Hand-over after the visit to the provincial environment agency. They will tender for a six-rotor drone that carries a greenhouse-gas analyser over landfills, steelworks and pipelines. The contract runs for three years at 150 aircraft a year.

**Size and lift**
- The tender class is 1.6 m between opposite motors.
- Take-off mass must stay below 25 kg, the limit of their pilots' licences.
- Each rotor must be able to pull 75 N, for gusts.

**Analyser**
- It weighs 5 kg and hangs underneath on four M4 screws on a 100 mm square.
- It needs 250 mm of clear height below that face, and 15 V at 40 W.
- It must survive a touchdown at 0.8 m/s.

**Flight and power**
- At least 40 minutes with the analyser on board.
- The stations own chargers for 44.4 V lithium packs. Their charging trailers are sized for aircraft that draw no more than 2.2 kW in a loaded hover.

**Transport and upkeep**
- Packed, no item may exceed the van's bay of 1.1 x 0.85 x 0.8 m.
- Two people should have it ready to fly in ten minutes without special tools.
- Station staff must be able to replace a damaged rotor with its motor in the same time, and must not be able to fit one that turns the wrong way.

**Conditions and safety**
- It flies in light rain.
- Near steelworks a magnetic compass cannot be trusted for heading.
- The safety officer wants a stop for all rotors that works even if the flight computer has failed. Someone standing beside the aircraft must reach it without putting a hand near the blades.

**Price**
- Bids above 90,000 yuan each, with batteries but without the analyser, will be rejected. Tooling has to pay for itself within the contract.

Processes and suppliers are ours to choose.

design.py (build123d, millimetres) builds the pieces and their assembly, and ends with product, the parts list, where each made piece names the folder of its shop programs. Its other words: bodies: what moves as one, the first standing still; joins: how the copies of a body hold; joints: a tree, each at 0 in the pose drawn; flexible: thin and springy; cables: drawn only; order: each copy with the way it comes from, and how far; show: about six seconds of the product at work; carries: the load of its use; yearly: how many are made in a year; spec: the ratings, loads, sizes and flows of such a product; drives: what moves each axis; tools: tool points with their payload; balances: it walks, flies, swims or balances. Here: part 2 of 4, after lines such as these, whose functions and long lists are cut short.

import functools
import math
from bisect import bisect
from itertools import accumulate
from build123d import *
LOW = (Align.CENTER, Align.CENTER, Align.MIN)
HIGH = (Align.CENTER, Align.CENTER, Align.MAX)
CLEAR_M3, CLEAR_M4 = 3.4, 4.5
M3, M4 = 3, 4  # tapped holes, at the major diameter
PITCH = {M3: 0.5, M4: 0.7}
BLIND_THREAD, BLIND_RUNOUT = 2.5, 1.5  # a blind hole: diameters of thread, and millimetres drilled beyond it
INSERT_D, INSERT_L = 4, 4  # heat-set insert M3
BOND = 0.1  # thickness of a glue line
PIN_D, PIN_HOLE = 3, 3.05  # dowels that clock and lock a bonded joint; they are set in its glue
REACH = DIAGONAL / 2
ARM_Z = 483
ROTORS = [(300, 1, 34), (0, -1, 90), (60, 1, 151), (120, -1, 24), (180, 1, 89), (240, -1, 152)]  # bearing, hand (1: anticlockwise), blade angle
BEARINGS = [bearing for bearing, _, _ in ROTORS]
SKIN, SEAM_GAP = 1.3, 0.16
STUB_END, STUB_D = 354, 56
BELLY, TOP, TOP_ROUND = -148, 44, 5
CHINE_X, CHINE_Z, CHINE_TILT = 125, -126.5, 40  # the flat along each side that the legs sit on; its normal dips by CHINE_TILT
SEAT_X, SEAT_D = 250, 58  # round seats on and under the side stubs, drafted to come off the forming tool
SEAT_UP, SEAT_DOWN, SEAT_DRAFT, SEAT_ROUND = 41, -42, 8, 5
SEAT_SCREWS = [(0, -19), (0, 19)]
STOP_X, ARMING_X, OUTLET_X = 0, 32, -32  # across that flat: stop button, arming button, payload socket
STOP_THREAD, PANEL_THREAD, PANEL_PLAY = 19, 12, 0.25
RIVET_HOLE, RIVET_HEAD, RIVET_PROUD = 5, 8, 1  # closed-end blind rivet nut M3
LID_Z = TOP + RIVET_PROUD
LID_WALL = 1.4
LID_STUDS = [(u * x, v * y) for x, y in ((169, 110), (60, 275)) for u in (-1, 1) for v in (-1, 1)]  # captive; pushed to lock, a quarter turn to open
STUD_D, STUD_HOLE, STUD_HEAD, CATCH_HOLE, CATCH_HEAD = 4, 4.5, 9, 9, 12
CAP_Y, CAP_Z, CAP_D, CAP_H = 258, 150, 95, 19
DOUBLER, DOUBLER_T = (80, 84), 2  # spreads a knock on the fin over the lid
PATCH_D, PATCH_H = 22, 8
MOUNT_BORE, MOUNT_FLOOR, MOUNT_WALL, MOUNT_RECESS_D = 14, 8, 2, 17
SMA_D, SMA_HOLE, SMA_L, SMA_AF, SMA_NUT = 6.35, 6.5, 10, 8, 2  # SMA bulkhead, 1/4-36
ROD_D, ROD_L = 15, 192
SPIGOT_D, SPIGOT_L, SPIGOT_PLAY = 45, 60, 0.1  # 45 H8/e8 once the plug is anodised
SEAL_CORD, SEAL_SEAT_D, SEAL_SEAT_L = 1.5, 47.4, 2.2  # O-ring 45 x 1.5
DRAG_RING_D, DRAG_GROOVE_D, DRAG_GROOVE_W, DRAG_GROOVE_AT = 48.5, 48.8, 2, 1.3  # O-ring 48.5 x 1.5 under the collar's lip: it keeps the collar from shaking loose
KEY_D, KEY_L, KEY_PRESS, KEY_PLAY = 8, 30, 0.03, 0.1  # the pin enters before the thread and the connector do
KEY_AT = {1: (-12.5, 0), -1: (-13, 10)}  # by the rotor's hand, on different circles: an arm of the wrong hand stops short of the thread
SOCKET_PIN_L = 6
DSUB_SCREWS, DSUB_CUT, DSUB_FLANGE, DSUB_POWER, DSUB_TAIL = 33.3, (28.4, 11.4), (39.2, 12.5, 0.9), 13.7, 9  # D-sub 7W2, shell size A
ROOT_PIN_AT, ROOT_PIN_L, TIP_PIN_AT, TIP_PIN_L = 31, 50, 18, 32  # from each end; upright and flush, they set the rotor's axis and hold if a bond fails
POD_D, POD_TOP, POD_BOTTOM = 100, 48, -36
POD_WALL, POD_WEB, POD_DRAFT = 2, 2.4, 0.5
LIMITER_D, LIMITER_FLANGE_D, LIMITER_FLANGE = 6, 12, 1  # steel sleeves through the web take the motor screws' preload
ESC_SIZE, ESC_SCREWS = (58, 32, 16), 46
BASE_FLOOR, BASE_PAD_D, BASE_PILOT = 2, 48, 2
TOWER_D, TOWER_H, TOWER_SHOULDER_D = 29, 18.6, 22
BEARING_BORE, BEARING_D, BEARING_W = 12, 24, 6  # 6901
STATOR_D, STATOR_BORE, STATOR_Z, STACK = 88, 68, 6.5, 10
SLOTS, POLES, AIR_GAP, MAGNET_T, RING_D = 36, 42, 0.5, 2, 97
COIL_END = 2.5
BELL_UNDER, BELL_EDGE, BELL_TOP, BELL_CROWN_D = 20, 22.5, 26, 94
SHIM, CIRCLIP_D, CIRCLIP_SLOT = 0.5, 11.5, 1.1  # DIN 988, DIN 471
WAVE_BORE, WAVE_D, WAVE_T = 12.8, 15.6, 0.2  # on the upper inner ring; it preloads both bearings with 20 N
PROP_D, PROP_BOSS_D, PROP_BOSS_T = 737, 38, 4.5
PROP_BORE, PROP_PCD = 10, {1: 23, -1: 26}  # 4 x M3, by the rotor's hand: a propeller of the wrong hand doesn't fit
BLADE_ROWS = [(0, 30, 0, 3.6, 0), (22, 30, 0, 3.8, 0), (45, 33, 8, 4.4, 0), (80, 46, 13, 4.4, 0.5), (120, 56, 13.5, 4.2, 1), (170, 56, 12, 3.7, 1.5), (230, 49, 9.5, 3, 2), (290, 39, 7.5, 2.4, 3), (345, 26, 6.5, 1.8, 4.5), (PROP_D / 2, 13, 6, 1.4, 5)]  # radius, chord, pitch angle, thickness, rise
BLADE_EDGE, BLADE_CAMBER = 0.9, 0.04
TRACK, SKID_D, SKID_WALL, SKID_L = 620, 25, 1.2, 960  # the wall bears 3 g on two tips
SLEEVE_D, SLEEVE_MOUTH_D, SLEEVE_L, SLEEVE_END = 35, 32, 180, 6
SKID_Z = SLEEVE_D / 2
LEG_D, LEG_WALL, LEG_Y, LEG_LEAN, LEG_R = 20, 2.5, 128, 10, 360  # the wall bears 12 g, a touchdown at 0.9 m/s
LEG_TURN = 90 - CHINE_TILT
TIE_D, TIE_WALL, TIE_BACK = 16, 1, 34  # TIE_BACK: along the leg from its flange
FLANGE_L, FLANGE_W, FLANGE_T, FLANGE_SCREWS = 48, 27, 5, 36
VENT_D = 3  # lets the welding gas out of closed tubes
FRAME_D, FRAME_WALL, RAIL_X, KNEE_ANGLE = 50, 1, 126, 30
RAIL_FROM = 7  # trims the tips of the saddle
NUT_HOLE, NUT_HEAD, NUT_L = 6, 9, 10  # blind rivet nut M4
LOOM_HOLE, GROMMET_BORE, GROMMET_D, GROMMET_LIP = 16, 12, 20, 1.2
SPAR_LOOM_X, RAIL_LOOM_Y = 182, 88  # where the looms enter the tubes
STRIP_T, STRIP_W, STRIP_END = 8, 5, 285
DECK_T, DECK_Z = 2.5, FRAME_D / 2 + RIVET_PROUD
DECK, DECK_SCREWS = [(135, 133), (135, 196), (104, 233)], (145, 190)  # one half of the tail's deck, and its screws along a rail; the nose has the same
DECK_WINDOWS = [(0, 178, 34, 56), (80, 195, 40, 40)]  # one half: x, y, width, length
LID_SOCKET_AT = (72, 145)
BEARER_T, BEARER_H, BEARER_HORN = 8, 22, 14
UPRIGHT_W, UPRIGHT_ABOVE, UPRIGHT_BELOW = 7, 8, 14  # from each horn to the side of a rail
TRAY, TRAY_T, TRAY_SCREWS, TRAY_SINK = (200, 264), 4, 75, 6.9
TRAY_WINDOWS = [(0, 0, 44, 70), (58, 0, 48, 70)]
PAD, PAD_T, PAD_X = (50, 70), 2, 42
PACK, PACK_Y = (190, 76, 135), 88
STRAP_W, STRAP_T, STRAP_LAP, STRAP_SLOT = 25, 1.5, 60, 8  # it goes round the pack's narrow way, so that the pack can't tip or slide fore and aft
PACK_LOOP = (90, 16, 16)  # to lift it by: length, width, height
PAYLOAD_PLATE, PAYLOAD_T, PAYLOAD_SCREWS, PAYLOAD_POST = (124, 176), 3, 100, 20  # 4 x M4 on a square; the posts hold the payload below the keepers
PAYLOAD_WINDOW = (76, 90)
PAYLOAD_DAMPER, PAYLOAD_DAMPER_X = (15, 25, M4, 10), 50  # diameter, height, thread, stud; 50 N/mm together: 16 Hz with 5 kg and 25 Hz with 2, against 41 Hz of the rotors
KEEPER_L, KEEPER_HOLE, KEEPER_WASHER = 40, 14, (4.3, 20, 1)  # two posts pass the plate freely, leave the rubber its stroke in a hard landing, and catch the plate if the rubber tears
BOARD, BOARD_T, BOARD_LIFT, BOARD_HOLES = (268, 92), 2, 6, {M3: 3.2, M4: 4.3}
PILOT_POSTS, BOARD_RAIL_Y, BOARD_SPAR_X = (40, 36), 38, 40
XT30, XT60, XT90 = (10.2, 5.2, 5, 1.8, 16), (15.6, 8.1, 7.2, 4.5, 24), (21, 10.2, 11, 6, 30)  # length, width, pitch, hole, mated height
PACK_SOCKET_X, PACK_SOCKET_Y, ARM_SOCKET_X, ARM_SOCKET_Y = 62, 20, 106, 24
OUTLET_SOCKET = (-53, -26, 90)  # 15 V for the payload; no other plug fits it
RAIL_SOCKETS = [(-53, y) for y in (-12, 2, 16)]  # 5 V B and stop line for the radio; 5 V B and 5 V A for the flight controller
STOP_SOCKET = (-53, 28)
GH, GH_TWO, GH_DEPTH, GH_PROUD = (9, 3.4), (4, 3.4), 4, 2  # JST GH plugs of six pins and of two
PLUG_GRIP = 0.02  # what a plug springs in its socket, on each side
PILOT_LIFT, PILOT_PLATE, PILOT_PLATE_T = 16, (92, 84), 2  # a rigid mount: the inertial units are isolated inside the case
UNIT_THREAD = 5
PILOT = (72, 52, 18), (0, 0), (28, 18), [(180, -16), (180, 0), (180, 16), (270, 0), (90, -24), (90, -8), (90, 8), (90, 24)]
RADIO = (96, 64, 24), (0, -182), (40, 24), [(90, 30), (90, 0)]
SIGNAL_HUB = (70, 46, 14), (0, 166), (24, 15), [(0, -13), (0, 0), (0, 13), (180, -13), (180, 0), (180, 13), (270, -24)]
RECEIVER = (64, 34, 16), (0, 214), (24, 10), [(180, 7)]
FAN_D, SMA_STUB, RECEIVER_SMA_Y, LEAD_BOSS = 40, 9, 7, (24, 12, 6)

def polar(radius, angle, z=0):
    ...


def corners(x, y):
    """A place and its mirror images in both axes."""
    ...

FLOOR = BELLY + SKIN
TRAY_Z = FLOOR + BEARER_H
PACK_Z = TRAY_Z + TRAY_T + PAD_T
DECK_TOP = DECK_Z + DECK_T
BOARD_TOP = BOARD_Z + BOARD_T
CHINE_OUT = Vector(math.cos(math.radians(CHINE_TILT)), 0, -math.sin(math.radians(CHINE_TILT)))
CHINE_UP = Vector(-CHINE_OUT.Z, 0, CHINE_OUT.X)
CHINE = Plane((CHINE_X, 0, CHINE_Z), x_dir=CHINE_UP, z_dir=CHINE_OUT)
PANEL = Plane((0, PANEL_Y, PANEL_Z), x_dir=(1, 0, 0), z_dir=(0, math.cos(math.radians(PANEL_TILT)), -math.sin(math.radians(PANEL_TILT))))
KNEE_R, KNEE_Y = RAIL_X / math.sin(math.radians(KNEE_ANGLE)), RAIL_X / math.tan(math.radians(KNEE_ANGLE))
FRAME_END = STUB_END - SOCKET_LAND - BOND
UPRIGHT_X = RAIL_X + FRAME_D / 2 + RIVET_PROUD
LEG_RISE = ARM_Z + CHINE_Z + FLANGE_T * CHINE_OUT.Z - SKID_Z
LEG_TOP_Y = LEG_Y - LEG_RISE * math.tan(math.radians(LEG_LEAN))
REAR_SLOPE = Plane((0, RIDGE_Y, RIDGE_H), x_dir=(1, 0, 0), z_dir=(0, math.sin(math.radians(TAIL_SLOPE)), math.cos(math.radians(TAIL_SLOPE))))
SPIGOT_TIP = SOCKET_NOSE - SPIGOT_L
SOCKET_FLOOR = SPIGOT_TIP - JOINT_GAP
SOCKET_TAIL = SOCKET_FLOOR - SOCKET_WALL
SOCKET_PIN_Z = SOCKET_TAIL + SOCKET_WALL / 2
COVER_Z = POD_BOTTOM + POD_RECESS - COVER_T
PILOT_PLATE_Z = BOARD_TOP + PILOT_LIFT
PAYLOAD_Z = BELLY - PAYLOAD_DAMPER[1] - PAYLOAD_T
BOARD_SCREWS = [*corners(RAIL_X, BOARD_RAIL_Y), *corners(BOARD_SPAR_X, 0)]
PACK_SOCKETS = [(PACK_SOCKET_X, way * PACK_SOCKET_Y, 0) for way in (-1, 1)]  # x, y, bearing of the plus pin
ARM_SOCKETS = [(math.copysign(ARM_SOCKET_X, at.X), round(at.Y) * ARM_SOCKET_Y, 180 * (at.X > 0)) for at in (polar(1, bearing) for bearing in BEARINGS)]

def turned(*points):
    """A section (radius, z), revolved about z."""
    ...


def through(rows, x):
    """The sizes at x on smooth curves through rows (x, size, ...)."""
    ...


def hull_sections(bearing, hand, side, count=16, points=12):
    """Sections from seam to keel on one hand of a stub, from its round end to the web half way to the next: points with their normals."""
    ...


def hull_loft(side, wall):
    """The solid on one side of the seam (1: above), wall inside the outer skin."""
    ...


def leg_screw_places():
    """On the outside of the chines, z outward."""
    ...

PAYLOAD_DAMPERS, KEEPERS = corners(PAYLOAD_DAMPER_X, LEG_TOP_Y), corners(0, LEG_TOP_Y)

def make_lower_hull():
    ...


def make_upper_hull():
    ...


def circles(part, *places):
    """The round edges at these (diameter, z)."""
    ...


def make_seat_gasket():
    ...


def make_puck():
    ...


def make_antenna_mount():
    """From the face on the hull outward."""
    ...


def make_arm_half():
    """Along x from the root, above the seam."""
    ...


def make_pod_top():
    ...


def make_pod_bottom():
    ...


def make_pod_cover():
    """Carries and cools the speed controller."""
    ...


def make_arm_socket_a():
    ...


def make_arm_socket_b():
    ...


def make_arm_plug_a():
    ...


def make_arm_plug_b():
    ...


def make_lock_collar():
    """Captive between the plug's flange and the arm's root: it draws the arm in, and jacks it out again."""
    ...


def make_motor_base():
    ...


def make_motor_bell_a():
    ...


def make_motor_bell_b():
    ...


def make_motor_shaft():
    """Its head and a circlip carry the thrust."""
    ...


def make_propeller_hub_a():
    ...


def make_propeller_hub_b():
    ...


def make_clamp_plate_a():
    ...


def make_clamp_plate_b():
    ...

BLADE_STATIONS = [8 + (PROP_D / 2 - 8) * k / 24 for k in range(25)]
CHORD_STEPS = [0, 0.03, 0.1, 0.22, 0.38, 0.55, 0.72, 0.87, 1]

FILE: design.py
def blade_line(x, hand, face):
    """Points from leading to trailing edge at x: face 1 is the back, -1 the underside, 0 the camber line."""
    chord, pitch, thickness, rise = through(BLADE_ROWS, abs(x))
    lead = hand * math.copysign(1, x)
    shaped = min(abs(x) / BLADE_ROWS[3][0], 1) ** 2
    points = []
    for s in CHORD_STEPS:
        y = chord * (0.5 - 0.1 * shaped - s)
        belly = (1 - shaped) * 2 * math.sqrt(s * (1 - s)) + shaped * 2.6 * math.sqrt(s) * (1 - s)
        middle = PROP_BOSS_T / 2 + rise + y * math.tan(math.radians(pitch)) + shaped * 4 * BLADE_CAMBER * chord * (s * (1 - s) - 0.2)
        points.append(Vector(x, lead * y, middle + face * (BLADE_EDGE + (thickness - BLADE_EDGE) * belly) / 2))
    return points


def blade_section(x, hand):
    back, under = (blade_line(x, hand, face) for face in (1, -1))
    curve = lambda points: Edge.make_spline(points, parameters=list(range(len(points))))
    return Wire([curve(back), Edge.make_line(back[-1], under[-1]), curve(under[::-1]), Edge.make_line(under[0], back[0])])


@functools.cache
def propeller_blank(hand):
    blade = Solid.make_loft([blade_section(x, hand) for x in BLADE_STATIONS])
    with BuildPart() as prop:
        Cylinder(PROP_BOSS_D / 2, PROP_BOSS_T, align=LOW)
        with PolarLocations(0, 2):
            add(blade)
    return prop.part


def propeller(hand):
    blank = propeller_blank(hand)
    with BuildPart() as prop:
        add(blank)
        Cylinder(PROP_BORE / 2, 3 * PROP_BOSS_T, mode=Mode.SUBTRACT)
        with PolarLocations(PROP_PCD[hand] / 2, 4, 45):
            Cylinder(CLEAR_M3 / 2, 3 * PROP_BOSS_T, mode=Mode.SUBTRACT)
    return prop.part


def make_propeller_ccw():
    return propeller(1)


def make_propeller_cw():
    return propeller(-1)


# ---------------------------------------------------------------- landing gear
LEAN = math.radians(LEG_LEAN)
LEG_BEND = math.degrees(math.atan(math.tan(math.radians(LEG_TURN)) * math.cos(LEAN)))
LEG_HEAD = (TRACK / 2 - CHINE_X - FLANGE_T * CHINE_OUT.X - LEG_R * (1 - math.cos(math.radians(LEG_BEND)))) / math.sin(math.radians(LEG_BEND))
LEG_FOOT = LEG_RISE / math.cos(LEAN) - LEG_R * math.sin(math.radians(LEG_BEND)) - LEG_HEAD * math.cos(math.radians(LEG_BEND))
LEG_TRIM = 4


def leg_path(hand):
    """From the skid's axis up and toward -x, leaning toward hand times y."""
    plane = Plane(origin=(0, 0, 0), x_dir=(-1, 0, 0), z_dir=(0, math.cos(LEAN), -hand * math.sin(LEAN)))
    with BuildLine(plane) as path:
        foot = Line((0, 0), (0, LEG_FOOT))
        bow = JernArc(foot @ 1, (0, 1), LEG_R, -LEG_BEND)
        PolarLine(bow @ 1, LEG_HEAD + LEG_TRIM, direction=bow % 1)
    return path.wire()


def leg(hand):
    path = leg_path(hand)
    flange = Plane(CHINE.offset(FLANGE_T).origin + Vector(-TRACK / 2, 0, ARM_Z - SKID_Z), z_dir=CHINE_OUT)
    with BuildPart() as tube:
        with BuildSketch(Plane(path @ 0, z_dir=path % 0)):
            Circle(LEG_D / 2)
            Circle(LEG_D / 2 - LEG_WALL, mode=Mode.SUBTRACT)
        sweep(path=path)
        split(bisect_by=flange, keep=Keep.TOP)
        Cylinder(SKID_D / 2, 3 * LEG_D, rotation=(90, 0, 0), mode=Mode.SUBTRACT)
    return tube.part


def make_leg_a():
    return leg(1)


def make_leg_b():
    return leg(-1)


def make_skid():
    with BuildPart() as skid:
        with BuildSketch(Plane.XZ):
            Circle(SKID_D / 2)
            Circle(SKID_D / 2 - SKID_WALL, mode=Mode.SUBTRACT)
        extrude(amount=SKID_L / 2, both=True)
    return skid.part


def tie_end():
    """Where the front leg passes the tie: the point from the skid's middle, and the leg's direction."""
    path = leg_path(1)
    return path @ 1 - (path % 1) * (LEG_TRIM + TIE_BACK) + Vector(0, -LEG_Y, 0), path % 1


def make_tie():
    at, way = tie_end()
    with BuildPart() as tie:
        with BuildSketch(Plane.XZ):
            Circle(TIE_D / 2)
            Circle(TIE_D / 2 - TIE_WALL, mode=Mode.SUBTRACT)
        extrude(amount=-at.Y - 4, both=True)
        with Locations(*(Plane((0, hand * at.Y, 0), z_dir=(way.X, hand * way.Y, way.Z)) for hand in (1, -1))):
            Cylinder(LEG_D / 2, 3 * TIE_D, mode=Mode.SUBTRACT)
        Cylinder(VENT_D / 2, TIE_D, align=HIGH, mode=Mode.SUBTRACT)
    return tie.part


def make_leg_flange():
    with BuildPart() as flange:
        with BuildSketch():
            RectangleRounded(FLANGE_L, FLANGE_W, 9)
            Circle(VENT_D, mode=Mode.SUBTRACT)
            with GridLocations(FLANGE_SCREWS, 0, 2, 1):
                Circle(CLEAR_M4 / 2, mode=Mode.SUBTRACT)
        extrude(amount=FLANGE_T)
    return flange.part


SLEEVE_BORE = SKID_D + 2 * BOND


def make_sleeve():
    """Along z from its closed end."""
    with BuildPart() as sleeve:
        Cone(SLEEVE_D / 2, SLEEVE_MOUTH_D / 2, SLEEVE_L, align=LOW)
        fillet(sleeve.faces().sort_by(Axis.Z)[0].edges(), 9)
        fillet(sleeve.faces().sort_by(Axis.Z)[-1].edges(), 1.5)
        with Locations((0, 0, SLEEVE_END)):
            Cylinder(SLEEVE_BORE / 2, SLEEVE_L, align=LOW, mode=Mode.SUBTRACT)
    return sleeve.part


# ---------------------------------------------------------------- centre frame
def tube_hole(x, y, way, d):
    """(mouth, outward direction, diameter) of a hole in a tube whose axis passes (x, y)."""
    return Vector(x, y) + Vector(way) * (FRAME_D / 2), Vector(way), d


def pin_holes(x):
    return [tube_hole(x, 0, (0, 0, way), PIN_HOLE) for way in (1, -1)]


def rail_nuts(hand):
    """For the board, a deck, and a bearer's upright."""
    return [*(tube_hole(0, y, (0, 0, 1), NUT_HOLE) for y in (BOARD_RAIL_Y, *DECK_SCREWS)), tube_hole(0, LEG_TOP_Y, (hand, 0, 0), NUT_HOLE)]


SPAR_NUTS, SPAR_LOOMS = ([tube_hole(way * x, 0, (0, 0, 1), d) for way in (1, -1)] for x, d in ((BOARD_SPAR_X, NUT_HOLE), (SPAR_LOOM_X, LOOM_HOLE)))
RAIL_LOOM = tube_hole(0, RAIL_LOOM_Y, (0, 0, 1), LOOM_HOLE)
SPAR_PINS = [*pin_holes(STUB_END + SOCKET_PIN_Z), *pin_holes(-STUB_END - SOCKET_PIN_Z)]
KNEE_PINS = pin_holes(STUB_END + SOCKET_PIN_Z - KNEE_R)


def frame_tube(start, length, holes):
    with BuildPart() as tube:
        with BuildSketch(start):
            Circle(FRAME_D / 2)
            Circle(FRAME_D / 2 - FRAME_WALL, mode=Mode.SUBTRACT)
        extrude(amount=length)
        for mouth, out, d in holes:
            with Locations(Plane(mouth, z_dir=out)):
                Cylinder(d / 2, FRAME_D / 4, mode=Mode.SUBTRACT)
    return tube.part


def make_spar():
    return frame_tube(Plane.YZ.offset(-FRAME_END), 2 * FRAME_END, [*SPAR_NUTS, *SPAR_LOOMS, *SPAR_PINS])


def rail(hand):
    """Along y from the spar's axis; its knee turns toward hand times x."""
    tube = frame_tube(Plane.ZX.offset(RAIL_FROM), KNEE_Y + FRAME_D, [*rail_nuts(hand), RAIL_LOOM])
    with BuildPart() as coped:
        add(tube)
        split(bisect_by=Plane((0, KNEE_Y, 0), z_dir=polar(1, 90 - hand * KNEE_ANGLE / 2)), keep=Keep.BOTTOM)
        Cylinder(FRAME_D / 2, 2 * FRAME_D, rotation=(0, 90, 0), mode=Mode.SUBTRACT)
    return coped.part


def make_rail_a():
    return rail(1)


def make_rail_b():
    return rail(-1)


def make_knee():
    """Along x from the middle of its mitre."""
    tube = frame_tube(Plane.YZ.offset(-FRAME_D), FRAME_END - KNEE_R + FRAME_D, KNEE_PINS)
    with BuildPart() as knee:
        add(tube)
        split(bisect_by=Plane((0, 0, 0), z_dir=polar(1, KNEE_ANGLE / 2)), keep=Keep.TOP)
    return knee.part


# ---------------------------------------------------------------- inside the hull
def rim_points(bearing, hand):
    """Along the inside of the seam, from a stub to the middle of the web beside it: points and outward normals."""
    seam = [(Vector(p.X, p.Y), Vector(n.X, n.Y).normalized()) for (p, n), *_ in hull_sections(bearing, hand, -1) if p.dot(polar(1, bearing)) < STRIP_END]
    points = []
    for point, out in seam:
        walls = (hull_loft(side, SKIN).find_intersection_points(Axis(point + Vector(0.01, 0.01, side * STRIP_T / 2), -out))[0][0] for side in (1, -1))
        points.append((point + out * (min((wall - point).dot(out) for wall in walls) - BOND / 2), out))
    return points


def seam_strip(rim):
    """Bonded behind the seam, it lines the halves up."""
    outer, inner = ([point - out * inset for point, out in rim] for inset in (0, STRIP_W))
    with BuildPart() as strip:
        with BuildSketch():
            with BuildLine():
                Spline(*outer)
                Spline(*inner)
                for k in (0, -1):
                    Line(outer[k], inner[k])
            make_face()
        extrude(amount=STRIP_T / 2, both=True)
    return strip.part


def make_side_strip():
    return seam_strip(rim_points(-60, 1) + rim_points(0, -1)[-2::-1])


def make_end_strip():
    half = rim_points(-60, -1)
    return seam_strip(half + [tuple(Vector(-v.X, v.Y) for v in pair) for pair in half[-2::-1]])


def windows(quarter, radius):
    """Rounded windows from those of one quarter."""
    with BuildSketch() as cut:
        for x, y, width, length in quarter:
            with Locations(*corners(x, y)):
                RectangleRounded(width, length, radius)
    return cut.sketch


def unit_screws(unit):
    _, (x, y), screws, _ = unit
    return [(x + u, y + v) for u, v in corners(*screws)]


UNIT_SCREWS = [at for unit in (RADIO, SIGNAL_HUB, RECEIVER) for at in unit_screws(unit)]


def make_deck():
    """Across the rails. It has the holes of both ends, so nose and tail take the same piece."""
    with BuildPart() as deck:
        with BuildSketch() as flat:
            Polygon(*DECK, *((-x, y) for x, y in DECK[::-1]), align=None)
            fillet(flat.vertices(), 8)
            for x, y, width, length in DECK_WINDOWS:
                with Locations(*{(x, y), (-x, y)}):
                    RectangleRounded(width, length, 8, mode=Mode.SUBTRACT)
            with Locations(*((x, abs(y)) for x, y in UNIT_SCREWS)):
                Circle(CLEAR_M3 / 2, mode=Mode.SUBTRACT)
            with Locations(*((way * RAIL_X, y) for way in (1, -1) for y in DECK_SCREWS)):
                Circle(CLEAR_M4 / 2, mode=Mode.SUBTRACT)
            with Locations(LID_SOCKET_AT):
                Circle((PANEL_THREAD + PANEL_PLAY) / 2, mode=Mode.SUBTRACT)
        extrude(amount=DECK_T)
    return deck.part


def on_chine(up, inward):
    """(x, z) of a point that far up the chine from its middle, and that far inside the hull's skin."""
    point = CHINE.from_local_coords((up, 0, -SKIN - BOND - inward))
    return point.X, point.Z


def bearer_outline():
    """In x and z: across the floor, up both chines, and on to the rails."""
    low, horn = FLOOR + BOND, FLANGE_L / 2
    at_height = lambda z, inward: on_chine((z - on_chine(0, inward)[1]) / CHINE_UP.Z, inward)
    outside = UPRIGHT_X + UPRIGHT_W
    upright = [(outside, -UPRIGHT_BELOW), (outside, UPRIGHT_ABOVE), (UPRIGHT_X + 1, UPRIGHT_ABOVE), (UPRIGHT_X, UPRIGHT_ABOVE - 2), (UPRIGHT_X, -UPRIGHT_BELOW)]
    half = [(at_height(low, 0)[0] - 3, low), at_height(low + 1, 0), on_chine(horn, 0), *upright, on_chine(horn + UPRIGHT_W, BEARER_HORN), at_height(TRAY_Z, BEARER_HORN)]
    with BuildSketch() as outline:
        Polygon(*half, *((-x, z) for x, z in half[::-1]), align=None)
    return outline.sketch


def bearer_holes():
    """(mouth, direction, thread) for keeper, legs, payload dampers and tray. They are blind, so no water passes the screws."""
    holes = [(Vector(0, 0, FLOOR + BOND), Vector(0, 0, 1), M4)]
    for way in (1, -1):
        inward = Vector(-way * CHINE_OUT.X, 0, -CHINE_OUT.Z)
        for x, z in (on_chine(up * FLANGE_SCREWS / 2, 0) for up in (-1, 1)):
            holes.append((Vector(way * x, 0, z), inward, M4))
        holes.append((Vector(way * PAYLOAD_DAMPER_X, 0, FLOOR + BOND), Vector(0, 0, 1), M4))
        holes.append((Vector(way * TRAY_SCREWS, 0, TRAY_Z), Vector(0, 0, -1), M3))
    return holes


def make_bearer():
    """Ties the legs of both sides together, and hangs the packs and the payload from the frame."""
    outline = bearer_outline()
    with BuildPart() as bearer:
        with BuildSketch(Plane.XZ):
            add(outline)
        extrude(amount=BEARER_T / 2, both=True)
        for mouth, way, thread in bearer_holes():
            with Locations(Plane(mouth, z_dir=way)):
                Cylinder(thread / 2, BLIND_THREAD * thread, align=LOW, mode=Mode.SUBTRACT)
                Cylinder((thread - PITCH[thread]) / 2, BLIND_THREAD * thread + BLIND_RUNOUT, align=LOW, mode=Mode.SUBTRACT)
        Cylinder(CLEAR_M4 / 2, 3 * UPRIGHT_X, rotation=(0, 90, 0), mode=Mode.SUBTRACT)
    return bearer.part


TRAY_HOLES = corners(TRAY_SCREWS, LEG_TOP_Y)
BEARER_SLOTS = [LEG_TOP_Y + way * (BEARER_T + STRAP_SLOT) / 2 for way in (-1, 1)]
STRAP_SLOTS = [*((y, STRAP_SLOT) for y in (PACK_Y - (PACK[1] + STRAP_SLOT) / 2, *BEARER_SLOTS)), (PACK_Y + PACK[1] / 2 + STRAP_SLOT, 2 * STRAP_SLOT)]  # y, length; the last is a notch in the tray's end


def make_tray():
    lightening, slots = windows(TRAY_WINDOWS, 8), windows([(0, y, STRAP_W + STRAP_SLOT, length) for y, length in STRAP_SLOTS], 3.5)
    with BuildPart() as tray:
        with BuildSketch():
            RectangleRounded(*TRAY, 4)
            add([lightening, slots], mode=Mode.SUBTRACT)
        extrude(amount=TRAY_T)
        with Locations(*((x, y, TRAY_T) for x, y in TRAY_HOLES)):
            CounterSinkHole(CLEAR_M3 / 2, TRAY_SINK / 2, counter_sink_angle=90)
    return tray.part


def make_pack_pad():
    with BuildPart() as pad:
        with BuildSketch():
            RectangleRounded(*PAD, 5)
        extrude(amount=PAD_T)
    return pad.part


PAYLOAD_POSTS = corners(PAYLOAD_SCREWS / 2, PAYLOAD_SCREWS / 2)


def make_payload_plate():
    with BuildPart() as plate:
        with BuildSketch():
            RectangleRounded(*PAYLOAD_PLATE, 12)
            RectangleRounded(*PAYLOAD_WINDOW, 8, mode=Mode.SUBTRACT)
            with Locations(*PAYLOAD_DAMPERS, *PAYLOAD_POSTS):
                Circle(CLEAR_M4 / 2, mode=Mode.SUBTRACT)
            with Locations(*KEEPERS):
                Circle(KEEPER_HOLE / 2, mode=Mode.SUBTRACT)
        extrude(amount=PAYLOAD_T)
    return plate.part


def make_pilot_plate():
    with BuildPart() as plate:
        with BuildSketch():
            RectangleRounded(*PILOT_PLATE, 6)
            RectangleRounded(PILOT_PLATE[0] / 2 - 6, PILOT_PLATE[1] / 2 - 6, 8, mode=Mode.SUBTRACT)
            with Locations(*corners(*PILOT_POSTS), *unit_screws(PILOT)):
                Circle(CLEAR_M3 / 2, mode=Mode.SUBTRACT)
        extrude(amount=PILOT_PLATE_T)
    return plate.part


def make_power_board():
    with BuildPart() as board:
        with BuildSketch():
            RectangleRounded(*BOARD, 4)
            for places, screw_size in ((BOARD_SCREWS, M4), (corners(*PILOT_POSTS), M3)):
                with Locations(*places):
                    Circle(BOARD_HOLES[screw_size] / 2, mode=Mode.SUBTRACT)
            for (_, _, pitch, hole, _), places in ((XT90, PACK_SOCKETS), (XT60, ARM_SOCKETS), (XT30, [OUTLET_SOCKET])):
                with Locations(*(Pos(x, y) * Rot(0, 0, turn) for x, y, turn in places)):
                    with GridLocations(pitch, 0, 2, 1):
                        Circle(hole / 2, mode=Mode.SUBTRACT)
        extrude(amount=BOARD_T)
    return board.part


# ---------------------------------------------------------------- standard parts
def screw(d, length, head, key):
    """head: its section (radius, z), from the shank to the top."""
    with BuildPart() as part:
        with BuildSketch(Plane.XZ):
            Polygon((0, -length), (0.38 * d, -length), (d / 2, 0.12 * d - length), *head, (0, head[-1][1]), align=None)
        revolve(axis=Axis.Z)
        with BuildSketch(Plane.XY.offset(head[-1][1])):
            RegularPolygon(key / 2, 6, major_radius=False)
        extrude(amount=-0.35 * d, mode=Mode.SUBTRACT)
    return part.part


def button_screw(d, length):
    """ISO 7380"""
    return screw(d, length, [(d / 2, 0), (0.95 * d, 0), (0.95 * d, 0.08 * d), (0.8 * d, 0.31 * d), (0.42 * d, 0.55 * d)], {M3: 2, M4: 2.5}[d])


def cap_screw(d, length):
    """ISO 4762"""
    r = 0.75 * d + 0.5
    return screw(d, length, [(d / 2, 0), (r, 0), (r, 0.9 * d), (r - 0.1 * d, d)], {M3: 2.5, M4: 3}[d])


def sunk_screw(d, length):
    """ISO 10642"""
    return screw(d, length, [(d / 2, -0.62 * d), (1.12 * d, 0)], 2)


def ring(bore, outside, height, z=0):
    return turned((bore / 2, z), (outside / 2, z), (outside / 2, z + height), (bore / 2, z + height))


def hexagon(flats, height, bore=0, z=0):
    with BuildPart() as part:
        with BuildSketch(Plane.XY.offset(z)):
            RegularPolygon(flats / 2, 6, major_radius=False)
            if bore:
                Circle(bore / 2, mode=Mode.SUBTRACT)
        extrude(amount=height)
    return part.part


def dowel(d, length):
    """ISO 2338"""
    r, point = d / 2, d / 10
    return turned((0, 0), (r - point, 0), (r, point), (r, length - point), (r - point, length), (0, length))


def o_ring(bore):
    with BuildPart() as seal:
        Torus((bore + SEAL_CORD) / 2, SEAL_CORD / 2)
    return seal.part


def lock_nut(d):
    """ISO 10511"""
    flats, body, height = {M3: (5.5, 2.4, 4), M4: (7, 3.2, 5)}[d]
    with BuildPart() as nut:
        add(hexagon(flats, body, d))
        add(turned((d / 2, body), (0.47 * flats, body), (0.4 * flats, height), (d / 2, height)))
    return nut.part


def make_grommet():
    """As it lies in the wall of a tube along x, whose axis passes the origin."""
    outer, inner = FRAME_D / 2, FRAME_D / 2 - FRAME_WALL
    with BuildPart() as grommet:
        for d, high, low in ((GROMMET_D, outer + GROMMET_LIP, outer), (LOOM_HOLE, outer, inner), (GROMMET_D, inner, inner - GROMMET_LIP)):
            with BuildPart():
                Cylinder(high, FRAME_D, rotation=(0, 90, 0))
                Cylinder(low, FRAME_D, rotation=(0, 90, 0), mode=Mode.SUBTRACT)
                Cylinder(d / 2, FRAME_D, align=LOW, mode=Mode.INTERSECT)
        Hole(GROMMET_BORE / 2)
    return grommet.part


WAVE_H = BELL_UNDER - SHIM - TOWER_H


def make_wave_washer():
    """Three waves, at their working height."""
    rise = (WAVE_H - WAVE_T) / 2
    inner, outer = (Edge.make_spline([polar(d / 2, turn, rise + rise * math.cos(math.radians(3 * turn))) for turn in range(0, 360, 10)], periodic=True) for d in (WAVE_BORE, WAVE_D))
    with BuildPart() as washer:
        extrude(Face.make_surface_from_curves(inner, outer), amount=WAVE_T, dir=(0, 0, 1))
    return washer.part


def make_limiter():
    """z = 0 is the face that bears on the web."""
    bore = CLEAR_M4 / 2
    return turned((bore, -POD_WEB), (LIMITER_D / 2, -POD_WEB), (LIMITER_D / 2, 0), (LIMITER_FLANGE_D / 2, 0), (LIMITER_FLANGE_D / 2, LIMITER_FLANGE), (bore, LIMITER_FLANGE))


STUD_SEAT, STUD_TIP, STUD_NOTCH, STUD_BARB = RIVET_PROUD + LID_WALL, -10.5, (-7.4, -5.4), 0.6  # heights count from the hull's land
RETAINER, RETAINER_Z = (3.3, 7, 0.6), 0.3
CATCH_L, CATCH_BORE, CATCH_FINGER = 12, 7.4, (0.4, 2.6)


def make_lid_stud():
    """Two notches take the receptacle's fingers; a quarter turn with a coin spreads them."""
    r, neck, head, (low, high) = STUD_D / 2, RETAINER[0] / 2 - 0.05, STUD_HEAD / 2, STUD_NOTCH
    groove = RETAINER_Z + RETAINER[2]
    body = turned((0, STUD_TIP), (r / 2, STUD_TIP), (r, STUD_TIP + r), (r, RETAINER_Z), (neck, RETAINER_Z), (neck, groove), (r, groove), (r, STUD_SEAT), (head, STUD_SEAT), (head, STUD_SEAT + 0.6), (head - 2, STUD_SEAT + 1.6), (0, STUD_SEAT + 1.6))
    with BuildPart() as stud:
        add(body)
        with Locations(*((way * r, 0, low) for way in (1, -1))):
            Box(2 * STUD_BARB, STUD_D, high - low, align=LOW, mode=Mode.SUBTRACT)
        with Locations((0, 0, STUD_SEAT + 0.7)):
            Box(STUD_HEAD, 1.6, 1, align=LOW, mode=Mode.SUBTRACT)
    return stud.part


def make_lid_catch():
    """A closed cup with two spring fingers, set like a rivet nut."""
    r, body, bore, (low, high), (thick, wide) = STUD_D / 2 + 0.05, CATCH_HOLE / 2 - 0.05, CATCH_BORE / 2, STUD_NOTCH, CATCH_FINGER
    cup = turned((bore, RIVET_PROUD), (CATCH_HEAD / 2, RIVET_PROUD), (CATCH_HEAD / 2, 0), (body, 0), (body, -CATCH_L), (0, -CATCH_L), (0, 0.6 - CATCH_L), (bore, 0.6 - CATCH_L), (bore, -0.8), (r, -0.8), (r, 0), (bore, 0))
    with BuildPart() as catch:
        add(cup)
        with BuildSketch(Plane.XZ):
            Polygon((r, -0.8), (r, high - 0.2), (r - STUD_BARB, low + 0.3), (r - STUD_BARB, low), (r + thick, low), (r + thick, -0.8), align=None)
            mirror(about=Plane.YZ)
        extrude(amount=wide / 2, both=True)
    return catch.part


INNER_RING_D, SHIELD_D, SHIELD_SUNK, BALL_D = 15.8, 20.2, 0.3, 3.2


def ball_track(play):
    with BuildPart() as track:
        with Locations((0, 0, BEARING_W / 2)):
            Torus((BEARING_BORE + BEARING_D) / 4, BALL_D / 2 - play)
    return track.part


def make_inner_ring():
    race, track = ring(BEARING_BORE, INNER_RING_D, BEARING_W), ball_track(0)
    with BuildPart() as grooved:
        add(race)
        add(track, mode=Mode.SUBTRACT)
    return grooved.part


def make_outer_ring():
    """With its balls and seals."""
    outside, balls = ring(INNER_RING_D + 0.1, BEARING_D, BEARING_W), ball_track(0.03)
    with BuildPart() as race:
        add([outside, balls])
        with Locations((0, 0, 0), (0, 0, BEARING_W)):
            Cylinder(SHIELD_D / 2, 2 * SHIELD_SUNK, mode=Mode.SUBTRACT)
        chamfer(circles(race, (BEARING_D, 0), (BEARING_D, BEARING_W)), 0.3)
    return race.part


CIRCLIP_T, CIRCLIP_LUG, CIRCLIP_BACK, CIRCLIP_HOLE = 1, 3.3, 1.8, 1.7  # DIN 471

def make_circlip():
    inner = CIRCLIP_D / 2
    with BuildPart() as clip:
        with BuildSketch():
            with Locations((0, 0.2 * CIRCLIP_BACK)):
                Circle(inner + 0.8 * CIRCLIP_BACK)
            with Locations((0, -0.6 * inner)):
                Rectangle(3 * CIRCLIP_LUG, 2 * inner, align=(Align.CENTER, Align.MAX))
            Circle(inner + CIRCLIP_LUG, mode=Mode.INTERSECT)
            Circle(inner, mode=Mode.SUBTRACT)
            Rectangle(CIRCLIP_LUG, 2 * CIRCLIP_D, align=(Align.CENTER, Align.MAX), mode=Mode.SUBTRACT)
            with PolarLocations(inner + CIRCLIP_LUG - CIRCLIP_HOLE, 2, -117, 108):
                Circle(CIRCLIP_HOLE / 2, mode=Mode.SUBTRACT)
        extrude(amount=CIRCLIP_T)
    return clip.part


RIVET_BODY, RIVET_L, RIVET_NECK, RIVET_THREAD = 4.9, 12.5, 3.7, (-4.5, -11)


def make_rivet_nut():
    top, end = RIVET_THREAD
    return turned((RIVET_NECK / 2, RIVET_PROUD), (RIVET_HEAD / 2, RIVET_PROUD), (RIVET_HEAD / 2, 0), (RIVET_BODY / 2, 0), (RIVET_BODY / 2, -RIVET_L), (0, -RIVET_L), (0, end), (M3 / 2, end), (M3 / 2, top), (RIVET_NECK / 2, top))


NUT_THREAD = (-5.5, -NUT_L)


def make_frame_nut():
    top, end = NUT_THREAD
    body, neck = NUT_HOLE / 2 - 0.05, M4 / 2 + 0.1
    return turned((neck, RIVET_PROUD), (NUT_HEAD / 2, RIVET_PROUD), (NUT_HEAD / 2, 0), (body, 0), (body, end), (M4 / 2, end), (M4 / 2, top), (neck, top))


STANDOFFS = {M3: (5.5, 6), M4: (7, 8)}  # across flats; length of the stud and depth of the thread


def standoff(d, length):
    flats, stud = STANDOFFS[d]
    with BuildPart() as post:
        add(hexagon(flats, length))
        Cylinder(d / 2, stud, align=HIGH)
        with Locations((0, 0, length)):
            Cylinder(d / 2, stud, align=HIGH, mode=Mode.SUBTRACT)
    return post.part


def damper(d, height, thread, stud):
    """Studded plate, rubber and tapped plate of a buffer mount."""
    plate, bush, depth = d / 10, 0.78 * thread, height - thread
    studded = turned((0, -stud), (thread / 2, -stud), (thread / 2, 0), (d / 2 - 0.3, 0), (d / 2 - 0.3, plate), (0, plate))
    joint = [(bush, height - plate), (bush, depth - 1), (0, depth - 1)]
    rubber = turned((0, plate), (d / 2, plate), (d / 2, height - plate), *joint)
    tapped = turned((0, depth), (thread / 2, depth), (thread / 2, height), (d / 2 - 0.3, height), (d / 2 - 0.3, height - plate), *joint)
    return studded, rubber, tapped


# ---------------------------------------------------------------- bought units
TOOTH_W, YOKE, SHOE, SHOE_W, COIL_W, MAGNET_W = 3, 2.5, 1, 6, 6, 5.6
COIL_FROM, COIL_TO = STATOR_BORE / 2 + YOKE + 0.3, STATOR_D / 2 - SHOE - 0.3


def make_stator_stack():
    with BuildPart() as stack:
        with BuildSketch(Plane.XY.offset(STATOR_Z)):
            Circle(STATOR_BORE / 2 + YOKE)
            with PolarLocations(STATOR_D / 2, SLOTS):
                Rectangle((STATOR_D - STATOR_BORE) / 2, TOOTH_W, align=(Align.MAX, Align.CENTER))
                Rectangle(SHOE, SHOE_W, align=(Align.MAX, Align.CENTER))
            Circle(STATOR_D / 2 - 0.001, mode=Mode.INTERSECT)
            Circle(STATOR_BORE / 2, mode=Mode.SUBTRACT)
        extrude(amount=STACK)
    return stack.part


def make_winding():
    """A coil on each tooth, and the ring of links between them."""
    with BuildPart() as coil:
        with BuildSketch(Plane.YZ.offset(COIL_FROM)):
            with Locations((0, STATOR_Z + STACK / 2)):
                RectangleRounded(COIL_W, STACK + 2 * COIL_END, 2)
                Rectangle(TOOTH_W + 0.1, STACK + 0.1, mode=Mode.SUBTRACT)
        extrude(amount=COIL_TO - COIL_FROM)
    with BuildPart() as winding:
        add(ring(2 * COIL_FROM + 2, 2 * COIL_TO - 2, 1.2, STATOR_Z - COIL_END - 0.6))
        with PolarLocations(0, SLOTS):
            add(coil.part)
    return winding.part


def make_magnet_ring():
    face = STATOR_D / 2 + AIR_GAP
    with BuildPart() as rotor:
        with BuildSketch(Plane.XY.offset(STATOR_Z)):
            Circle(RING_D / 2)
            Circle(face + MAGNET_T, mode=Mode.SUBTRACT)
            with PolarLocations(face, POLES):
                Rectangle(MAGNET_T + 0.2, MAGNET_W, align=(Align.MIN, Align.CENTER))
        extrude(amount=STACK)
    return rotor.part


def make_speed_controller():
    with BuildPart() as case:
        Box(*ESC_SIZE, align=LOW)
        fillet(case.edges().filter_by(Axis.X), 2)
        with GridLocations(ESC_SCREWS, 0, 2, 1):
            Cylinder(M3 / 2, UNIT_THREAD, align=LOW, mode=Mode.SUBTRACT)
    return case.part


DSUB_NOSE, DSUB_SHELL, DSUB_REAR, DSUB_PIN = (24.8, 8), 6, 4.5, 3.6


def d_shape(grow):
    with BuildSketch() as shape:
        Trapezoid(*(size + 2 * grow for size in DSUB_NOSE), 80, rotation=90)
        fillet(shape.vertices(), 2 + grow)
    return shape.sketch


def d_sub(male):
    length, width, flange = DSUB_FLANGE
    nose, shell, mouth = d_shape(0), d_shape(0.7), d_shape(0.1)
    with BuildPart() as part:
        with BuildSketch():
            RectangleRounded(width, length, 1.5)
            with GridLocations(0, DSUB_SCREWS, 1, 2):
                Circle(M3 / 2 + 0.1, mode=Mode.SUBTRACT)
        extrude(amount=flange)
        with BuildSketch():
            RectangleRounded(*(size - 0.8 for size in DSUB_CUT[::-1]), 2.5)
        extrude(amount=-DSUB_REAR)
        extrude(Pos(0, 0, flange) * (shell - mouth if male else nose), amount=DSUB_SHELL, dir=(0, 0, 1))
        with GridLocations(0, DSUB_POWER, 1, 2):
            Cylinder(DSUB_PIN / 2 + 0.7, DSUB_TAIL, align=HIGH)
            with Locations((0, 0, flange)):
                Cylinder(DSUB_PIN / 2, DSUB_SHELL, align=LOW, mode=Mode.ADD if male else Mode.SUBTRACT)
        Box(4, 6, DSUB_TAIL, align=HIGH)
    return part.part


def power_connector(length, width, pitch, hole, height):
    """Board socket and cable plug, keyed by two cut corners."""
    with BuildSketch() as body:
        Rectangle(length, width)
        chamfer(body.vertices().group_by(Axis.X)[-1], width / 4)
    with BuildPart() as socket:
        extrude(body.sketch, amount=height / 3)
        extrude(offset(body.sketch, -1, mode=Mode.PRIVATE), amount=2 * height / 3)
        with GridLocations(pitch, 0, 2, 1):
            Cylinder(hole / 2 - 0.1, BOARD_T + 1.5, align=HIGH)
    with BuildPart() as plug:
        extrude(Pos(0, 0, height / 3) * body.sketch, amount=2 * height / 3)
        extrude(offset(body.sketch, -1 - PLUG_GRIP, mode=Mode.PRIVATE), amount=2 * height / 3, mode=Mode.SUBTRACT)
    return socket.part, plug.part


def signal_plug(outline, grip=PLUG_GRIP):
    """z = 0 is the socket's mouth; the rib is its key."""
    with BuildPart() as plug:
        with BuildSketch(Plane.XY.offset(-GH_DEPTH)):
            Rectangle(*(size + 2 * grip for size in outline))
            with Locations((0, outline[1] / 2)):
                Rectangle(outline[0] / 3, 1)
        extrude(amount=GH_DEPTH + GH_PROUD)
    return plug.part


def signal_socket(outline):
    plug = signal_plug(outline, 0)
    with BuildPart() as socket:
        Box(outline[0] + 1.6, outline[1] + 2, GH_DEPTH + 1, align=HIGH)
        add(plug, mode=Mode.SUBTRACT)
    return socket.part


def ports(unit):
    """The mouths of a unit's sockets, z outward."""
    (width, length, height), _, _, listed = unit
    return [Plane(polar((length if bearing % 180 else width) / 2, bearing, height / 2) + polar(along, bearing + 90), polar(1, bearing + 90), polar(1, bearing)).location for bearing, along in listed]


def case(unit, sma_y=None):
    size, _, screws, _ = unit
    plug = signal_plug(GH, 0)
    with BuildPart() as box:
        Box(*size, align=LOW)
        fillet(box.edges().filter_by(Axis.Z), 3)
        chamfer(box.faces().sort_by(Axis.Z)[-1].edges(), 1)
        with Locations(*corners(*screws)):
            Cylinder(M3 / 2, UNIT_THREAD, align=LOW, mode=Mode.SUBTRACT)
        with Locations(*ports(unit)):
            add(plug, mode=Mode.SUBTRACT)
        if sma_y is not None:
            with Locations((0, sma_y, size[2] / 2)):
                Cylinder(SMA_AF / 2, size[0] + 2 * SMA_STUB, rotation=(0, 90, 0))
    return box.part


def make_radio():
    body = case(RADIO, 0)
    with BuildPart() as radio:
        add(body)
        with BuildSketch(Plane.XY.offset(RADIO[0][2])):
            Circle(FAN_D / 2)
            Circle(FAN_D / 5, mode=Mode.SUBTRACT)
            with PolarLocations(FAN_D / 3, 7):
                Rectangle(FAN_D / 2.5, 2, rotation=25, mode=Mode.SUBTRACT)
        extrude(amount=-8, mode=Mode.SUBTRACT)
    return radio.part


PACK_ROUND = 4


def make_pack():
    length, width, height = PACK_LOOP
    with BuildPart() as pack:
        Box(*PACK, align=LOW)
        fillet(pack.edges(), PACK_ROUND)
        with Locations((PACK_SOCKET_X, 0, PACK[2])):
            Box(*LEAD_BOSS, align=LOW)
        with BuildSketch(Plane.XZ):
            with Locations((0, PACK[2])):
                RectangleRounded(length, 2 * height, height - 2)
                RectangleRounded(length - 2 * STRAP_T, 2 * (height - STRAP_T), height - 2 - STRAP_T, mode=Mode.SUBTRACT)
        extrude(amount=width / 2, both=True)
    return pack.part


def make_strap():
    """Round pack and tray, from the tray's underside below the pack's middle. It comes up through two slots to cross the bearer."""
    height, half, over, run = PACK_Z - TRAY_Z + PACK[2], PACK[1] / 2, TRAY_T + STRAP_T, STRAP_SLOT / 2
    up, down = (y - PACK_Y for y in BEARER_SLOTS)
    with BuildPart() as strap:
        with BuildSketch(Plane.YZ) as loop:
            Polygon((-half, 0), (up - run, 0), (up + run - STRAP_T, over), (down - run + STRAP_T, over), (down + run, 0), (half, 0), (half, height), (-half, height), align=None)
            fillet(loop.vertices().group_by(Axis.Y)[-1], PACK_ROUND)
            inside = loop.sketch_local
            offset(amount=STRAP_T)
            add(inside, mode=Mode.SUBTRACT)
        extrude(amount=STRAP_W / 2, both=True)
        with Locations((0, 0, height + STRAP_T)):
            Box(STRAP_W, STRAP_LAP, STRAP_T, align=LOW)
    return strap.part


SMA_SEAT = MOUNT_FLOOR + MOUNT_WALL + SMA_NUT


def make_sma_jack():
    with BuildPart() as jack:
        add(hexagon(SMA_AF, SMA_NUT, z=-SMA_NUT))
        Cylinder(SMA_D / 2, SMA_L, align=LOW)
        Cylinder(2, MOUNT_FLOOR - 1, align=HIGH)
    return jack.part


def make_rod_antenna():
    with BuildPart() as rod:
        Cylinder(ROD_D / 2, ROD_L, align=LOW)
        fillet(circles(rod, (ROD_D, ROD_L)), 5)
        Cylinder(SMA_D / 2, SMA_L - SMA_NUT - 1, align=LOW, mode=Mode.SUBTRACT)
    return rod.part


def disc(d, height):
    with BuildPart() as part:
        Cylinder(d / 2, height, align=LOW)
        chamfer(circles(part, (d, height)), 1)
    return part.part


PANEL_NUT_AF, BUTTON_RIM, BUTTON_HEAD, BUTTON_TRAVEL = {PANEL_THREAD: 14, STOP_THREAD: 22}, 1.5, 1.5, 1.5


def button_body(barrel):
    """Its thread is as long as it is wide, and its tags end twice as deep."""
    r, well, back = barrel / 2, barrel / 2 - BUTTON_RIM + 0.1, 5 - 2 * barrel
    with BuildPart() as body:
        add(turned((0, back), (r - 1, back), (r - 1, -barrel), (r, -barrel), (r, 0), (r + barrel / 12, 0), (r + barrel / 12, 0.7), (r + 0.2, BUTTON_HEAD), (well, BUTTON_HEAD), (well, -1.1 - BUTTON_TRAVEL), (0, -1.1 - BUTTON_TRAVEL)))
        with GridLocations(5, 0, 2, 1):
            with Locations((0, 0, -2 * barrel)):
                Box(0.5, 2.2, 5, align=LOW)
    return body.part


def button(barrel):
    with BuildPart() as cap:
        with Locations((0, 0, -1)):
            Cylinder(barrel / 2 - BUTTON_RIM, BUTTON_HEAD + 1.3, align=LOW)
        fillet(cap.edges().sort_by(Axis.Z)[-1], 0.25)
    return cap.part


GX_FRONT, GX_BACK, GX_FLANGE_D, GX_BORE, GX_PINS = 9.5, 6.5, 15, 9.6, 5.4


def gx_socket(pins):
    """GX12. z = 0 is the panel's back."""
    r = PANEL_THREAD / 2
    with BuildPart() as socket:
        add(turned((0, -GX_BACK), (r, -GX_BACK), (r, -2), (GX_FLANGE_D / 2, -2), (GX_FLANGE_D / 2, 0), (r, 0), (r, GX_FRONT), (GX_BORE / 2, GX_FRONT), (GX_BORE / 2, 1), (0, 1)))
        with PolarLocations(GX_PINS / 2, pins, 90 - 180 / pins):
            with Locations((0, 0, -GX_BACK - 3.5)):
                Cylinder(0.5, GX_BACK + GX_FRONT + 1.5, align=LOW)
        with Locations((0, GX_BORE / 2, 1)):
            Box(2.2, 1.2, GX_FRONT, align=LOW, mode=Mode.SUBTRACT)
    return socket.part


GX_RING, GX_PLUG_L = 4, 24


def make_gx_plug():
    """z = 0 is the socket's mouth."""
    r, ring_r = PANEL_THREAD / 2, GX_FLANGE_D / 2
    return turned((0, 0), (r, 0), (r, -GX_RING), (ring_r, -GX_RING), (ring_r, GX_RING), (r, GX_RING), (r, GX_PLUG_L - GX_RING), (r - 2, GX_PLUG_L), (0, GX_PLUG_L))


# ---------------------------------------------------------------- places
def spread(frames, points, z=0):
    return [frame * Pos(x, y, z) for frame in frames for x, y, *_ in points]


def mouths(frames, holes):
    """On the tubes' outside, z outward."""
    return [frame * Plane(mouth, z_dir=out).location for frame in frames for mouth, out, _ in holes]


def bolt_circle(diameter):
    return [tuple(polar(diameter / 2, bearing)) for bearing in range(45, 360, 90)]


UPRIGHT, FLIP = Rot(0, 0, 0), Rot(180, 0, 0)
HULL = Pos(0, 0, ARM_Z)
ENDS = [HULL * Rot(0, 0, turn) for turn in (0, 180)]
LID = HULL * Pos(0, 0, LID_Z)
SLOPE = LID * REAR_SLOPE.location
CAP = LID * Pos(0, CAP_Y, CAP_Z)
CATCHES = spread([HULL], LID_STUDS, TOP)
STOP, ARMING, OUTLET = (HULL * PANEL.location * Pos(x, 0, z) for x, z in ((STOP_X, 0), (ARMING_X, 0), (OUTLET_X, -SKIN)))
LID_SOCKET = HULL * Pos(*LID_SOCKET_AT, DECK_Z)
STUBS = [HULL * Rot(0, 0, bearing) for bearing in BEARINGS]
RAILS_A, RAILS_B = (spread(ENDS, [(hand * RAIL_X, 0)]) for hand in (1, -1))
KNEES = [half * Rot(0, 0, 90 - hand * KNEE_ANGLE) * Pos(KNEE_R, 0) * turn for hand, turn in ((1, UPRIGHT), (-1, FLIP)) for half in ENDS]
FRAME_NUTS = [*mouths([HULL], SPAR_NUTS), *mouths(RAILS_A, rail_nuts(1)), *mouths(RAILS_B, rail_nuts(-1))]
GROMMETS = [*spread(ENDS, [(SPAR_LOOM_X, 0)]), *(place * Rot(0, 0, 90) for place in spread(RAILS_A + RAILS_B, [(0, RAIL_LOOM_Y)]))]
HORNS = [place * Rot(0, 90, 0) for place in spread(ENDS, [(UPRIGHT_X + UPRIGHT_W, way * LEG_TOP_Y) for way in (1, -1)])]
JOINTS = [stub * Pos(STUB_END, 0) * Rot(0, 90, 0) for stub in STUBS]
PODS = [stub * Pos(REACH, 0) for stub in STUBS]
MOTORS = [pod * Pos(0, 0, POD_TOP) for pod in PODS]
SPINDLES = [HULL * Pos(polar(REACH, bearing, POD_TOP)) * Rot(0, 0, blade) for bearing, _, blade in ROTORS]
SOCKET_FLOORS = [joint * Pos(0, 0, SOCKET_FLOOR) for joint in JOINTS]
PLUG_TIPS = [joint * Pos(0, 0, SPIGOT_TIP) * FLIP for joint in JOINTS]
UNDER_COVERS = [pod * Pos(0, 0, COVER_Z) * FLIP for pod in PODS]
UNDER_WEBS = [motor * Pos(0, 0, -POD_WEB) * FLIP for motor in MOTORS]
BEARING_SEATS = (-BASE_PILOT, TOWER_H - BEARING_W)
GEARS = [Rot(0, 0, turn) * Pos(TRACK / 2, 0, SKID_Z) for turn in (0, 180)]
UPPER_SEATS = [HULL * Pos(x, 0, SEAT_UP) for x in (SEAT_X, -SEAT_X)]
LOWER_SEATS = [HULL * Pos(x, 0, SEAT_DOWN) * FLIP for x in (SEAT_X, -SEAT_X)]
PUCKS, MOUNTS = ([seat * Pos(0, 0, RIVET_PROUD) for seat in seats] for seats in (UPPER_SEATS, LOWER_SEATS))
HANGERS, KEEPER_FEET = ([place * FLIP for place in spread([HULL], points, BELLY)] for points in (PAYLOAD_DAMPERS, KEEPERS))
PILOT_TOP = PILOT_PLATE_Z + PILOT_PLATE_T
UNITS = [(unit, HULL * Pos(*unit[1], z)) for unit, z in ((PILOT, PILOT_TOP), (RADIO, DECK_TOP), (SIGNAL_HUB, DECK_TOP), (RECEIVER, DECK_TOP))]
PILOT_PORTS, RADIO_PORTS, HUB_PORTS, RECEIVER_PORTS = ([place * port for port in ports(unit)] for unit, place in UNITS)
*RAIL_PORTS, STOP_PORT = (place * Rot(0, 0, 90) for place in spread([HULL], [*RAIL_SOCKETS, STOP_SOCKET], BOARD_TOP + GH_DEPTH + 1))
SIGNAL_PORTS = [*PILOT_PORTS, *RADIO_PORTS, *HUB_PORTS, *RECEIVER_PORTS, *RAIL_PORTS]
PACK_PORTS, ARM_PORTS, (OUTLET_PORT,) = ([HULL * Pos(x, y, BOARD_TOP) * Rot(0, 0, turn) for x, y, turn in sockets] for sockets in (PACK_SOCKETS, ARM_SOCKETS, [OUTLET_SOCKET]))
PACKS = [HULL * Pos(0, way * PACK_Y, PACK_Z) for way in (-1, 1)]
DOUBLER_Z = -LID_WALL - BOND - DOUBLER_T
BUTTON_NUT, GX_NUT = 3, 2

if __name__ == "__main__":
    side_strip, end_strip, bearer, deck, pad = make_side_strip(), make_end_strip(), make_bearer(), make_deck(), make_pack_pad()
    rail_a, rail_b, knee, frame_nut, grommet = make_rail_a(), make_rail_b(), make_knee(), make_frame_nut(), make_grommet()
    leg_a, leg_b, skid, tie, flange, sleeve = make_leg_a(), make_leg_b(), make_skid(), make_tie(), make_leg_flange(), make_sleeve()
    gasket, puck, mount = make_seat_gasket(), make_puck(), make_antenna_mount()
    socket_a, socket_b, plug_a, plug_b, collar, arm_half = make_arm_socket_a(), make_arm_socket_b(), make_arm_plug_a(), make_arm_plug_b(), make_lock_collar(), make_arm_half()
    pod_top, pod_bottom, cover, limiter = make_pod_top(), make_pod_bottom(), make_pod_cover(), make_limiter()
    base, bell_a, bell_b, shaft = make_motor_base(), make_motor_bell_a(), make_motor_bell_b(), make_motor_shaft()
    hub_a, hub_b, clamp_a, clamp_b = make_propeller_hub_a(), make_propeller_hub_b(), make_clamp_plate_a(), make_clamp_plate_b()
    anticlockwise, clockwise = make_propeller_ccw(), make_propeller_cw()
    stack, winding, magnets, controller = make_stator_stack(), make_winding(), make_magnet_ring(), make_speed_controller()
    outer_ring, inner_ring, shim, wave, circlip = make_outer_ring(), make_inner_ring(), ring(BEARING_BORE + 0.06, 18, SHIM), make_wave_washer(), make_circlip()
    key_pin, socket_pin, root_pin, tip_pin = dowel(KEY_D, KEY_L), *(dowel(PIN_D, length) for length in (SOCKET_PIN_L, ROOT_PIN_L, TIP_PIN_L))
    seal, drag_ring, sockets, pins = o_ring(SPIGOT_D), o_ring(DRAG_RING_D), d_sub(False), d_sub(True)
    insert, rivet_nut, m3_nut, m4_nut = ring(M3, INSERT_D, INSERT_L, -INSERT_L), make_rivet_nut(), lock_nut(M3), lock_nut(M4)
    m3x5, m3x6, m3x8, m3x12 = (button_screw(M3, length) for length in (5, 6, 8, 12))
    m4x6, m4x8, m4x14, m4x20 = (button_screw(M4, length) for length in (6, 8, 14, 20))
    m3x20, m3x25, m4x10, sunk = cap_screw(M3, 20), cap_screw(M3, 25), cap_screw(M4, 10), sunk_screw(M3, 10)
    spacer, pilot_post, payload_post, keeper = ring(BOARD_HOLES[M4], 2 * M4, BOARD_LIFT), standoff(M3, PILOT_LIFT), standoff(M4, PAYLOAD_POST), standoff(M4, KEEPER_L)
    hanger, keeper_washer, stud, catch, retainer = damper(*PAYLOAD_DAMPER), ring(*KEEPER_WASHER), make_lid_stud(), make_lid_catch(), ring(*RETAINER, RETAINER_Z)
    xt30, xt60, xt90, gh_plug, gh_socket = power_connector(*XT30), power_connector(*XT60), power_connector(*XT90), signal_plug(GH), signal_socket(GH)
    pack, strap, patch, jack, jack_nut, rod = make_pack(), make_strap(), disc(PATCH_D, PATCH_H), make_sma_jack(), hexagon(SMA_AF, SMA_NUT, SMA_D), make_rod_antenna()
    tie_at, _ = tie_end()
    assembly = Compound(children=[
        HULL * make_lower_hull(),  # Lower hull-1
        HULL * make_upper_hull(),  # Upper hull-1
        *[HULL * turn * side_strip for turn in (UPRIGHT, FLIP, Rot(0, 0, 180), Rot(0, 180, 0))],  # Side strip
        *[half * end_strip for half in ENDS],  # End strip
        HULL * make_spar(),  # Spar-1
        *[place * rail_a for place in RAILS_A],  # Rail A
        *[place * rail_b for place in RAILS_B],  # Rail B
        *[place * knee for place in KNEES],  # Knee
        *[place * frame_nut for place in FRAME_NUTS],  # Frame nut
        *[place * grommet for place in GROMMETS],  # Grommet
        *[HULL * Pos(0, y) * bearer for y in (-LEG_TOP_Y, LEG_TOP_Y)],  # Bearer
        *[place * m4x20 for place in HORNS],  # Bearer screw
        *[place * rivet_nut for place in spread(LOWER_SEATS + UPPER_SEATS, SEAT_SCREWS)],  # Rivet nut
        *[joint * socket_a for joint in JOINTS[::2]],  # Arm socket A
        *[joint * socket_b for joint in JOINTS[1::2]],  # Arm socket B
        *[stub * turn * Pos(STUB_END + SOCKET_PIN_Z, 0, FRAME_D / 2 - SOCKET_PIN_L) * socket_pin for stub in STUBS for turn in (UPRIGHT, FLIP)],  # Socket pin
        *[joint * Pos(*KEY_AT[hand], SOCKET_TAIL) * key_pin for joint, (_, hand, _) in zip(JOINTS, ROTORS)],  # Key pin
        *[place * sockets for place in SOCKET_FLOORS],  # Hull connector
        *[place * pins for place in PLUG_TIPS],  # Arm connector
        *[place * m3x5 for place in spread(SOCKET_FLOORS + PLUG_TIPS, corners(0, DSUB_SCREWS / 2), DSUB_FLANGE[2])],  # Connector screw
        *[gear * Pos(0, -LEG_Y) * leg_a for gear in GEARS],  # Leg A
        *[gear * Pos(0, LEG_Y) * leg_b for gear in GEARS],  # Leg B
        *[gear * skid for gear in GEARS],  # Skid
        *[gear * Pos(tie_at.X, 0, tie_at.Z) * tie for gear in GEARS],  # Leg tie
        *[half * CHINE.location * Pos(0, y) * flange for half in ENDS for y in (LEG_TOP_Y, -LEG_TOP_Y)],  # Leg flange
        *[gear * Rot(0, 0, turn) * Pos(0, SKID_L / 2 + SLEEVE_END) * Rot(90, 0, 0) * sleeve for gear in GEARS for turn in (0, 180)],  # Skid sleeve
        *[HULL * place * Pos(0, 0, FLANGE_T) * m4x14 for place in leg_screw_places()],  # Leg screw
        STOP * button_body(STOP_THREAD),  # Stop switch-1
        STOP * button(STOP_THREAD),  # Stop button-1
        STOP * hexagon(PANEL_NUT_AF[STOP_THREAD], BUTTON_NUT, STOP_THREAD, -SKIN - BUTTON_NUT),  # Stop switch nut-1
        ARMING * button_body(PANEL_THREAD),  # Arming switch-1
        ARMING * button(PANEL_THREAD),  # Arming button-1
        ARMING * hexagon(PANEL_NUT_AF[PANEL_THREAD], BUTTON_NUT, PANEL_THREAD, -SKIN - BUTTON_NUT),  # Arming switch nut-1
        OUTLET * gx_socket(4),  # Payload socket-1
        OUTLET * hexagon(PANEL_NUT_AF[PANEL_THREAD], GX_NUT, PANEL_THREAD, SKIN),  # Payload socket nut-1
        *[place * hanger[0] for place in HANGERS],  # Payload damper stud
        *[place * hanger[1] for place in HANGERS],  # Payload damper rubber
        *[place * hanger[2] for place in HANGERS],  # Payload damper bush
        HULL * Pos(0, 0, PAYLOAD_Z) * make_payload_plate(),  # Payload plate-1
        *[place * FLIP * m4x6 for place in spread([HULL], PAYLOAD_DAMPERS, PAYLOAD_Z)],  # Payload screw
        *[place * FLIP * payload_post for place in spread([HULL], PAYLOAD_POSTS, PAYLOAD_Z)],  # Payload post
        *[place * m4_nut for place in spread([HULL], PAYLOAD_POSTS, PAYLOAD_Z + PAYLOAD_T)],  # Payload post nut
        *[place * keeper for place in KEEPER_FEET],  # Keeper post
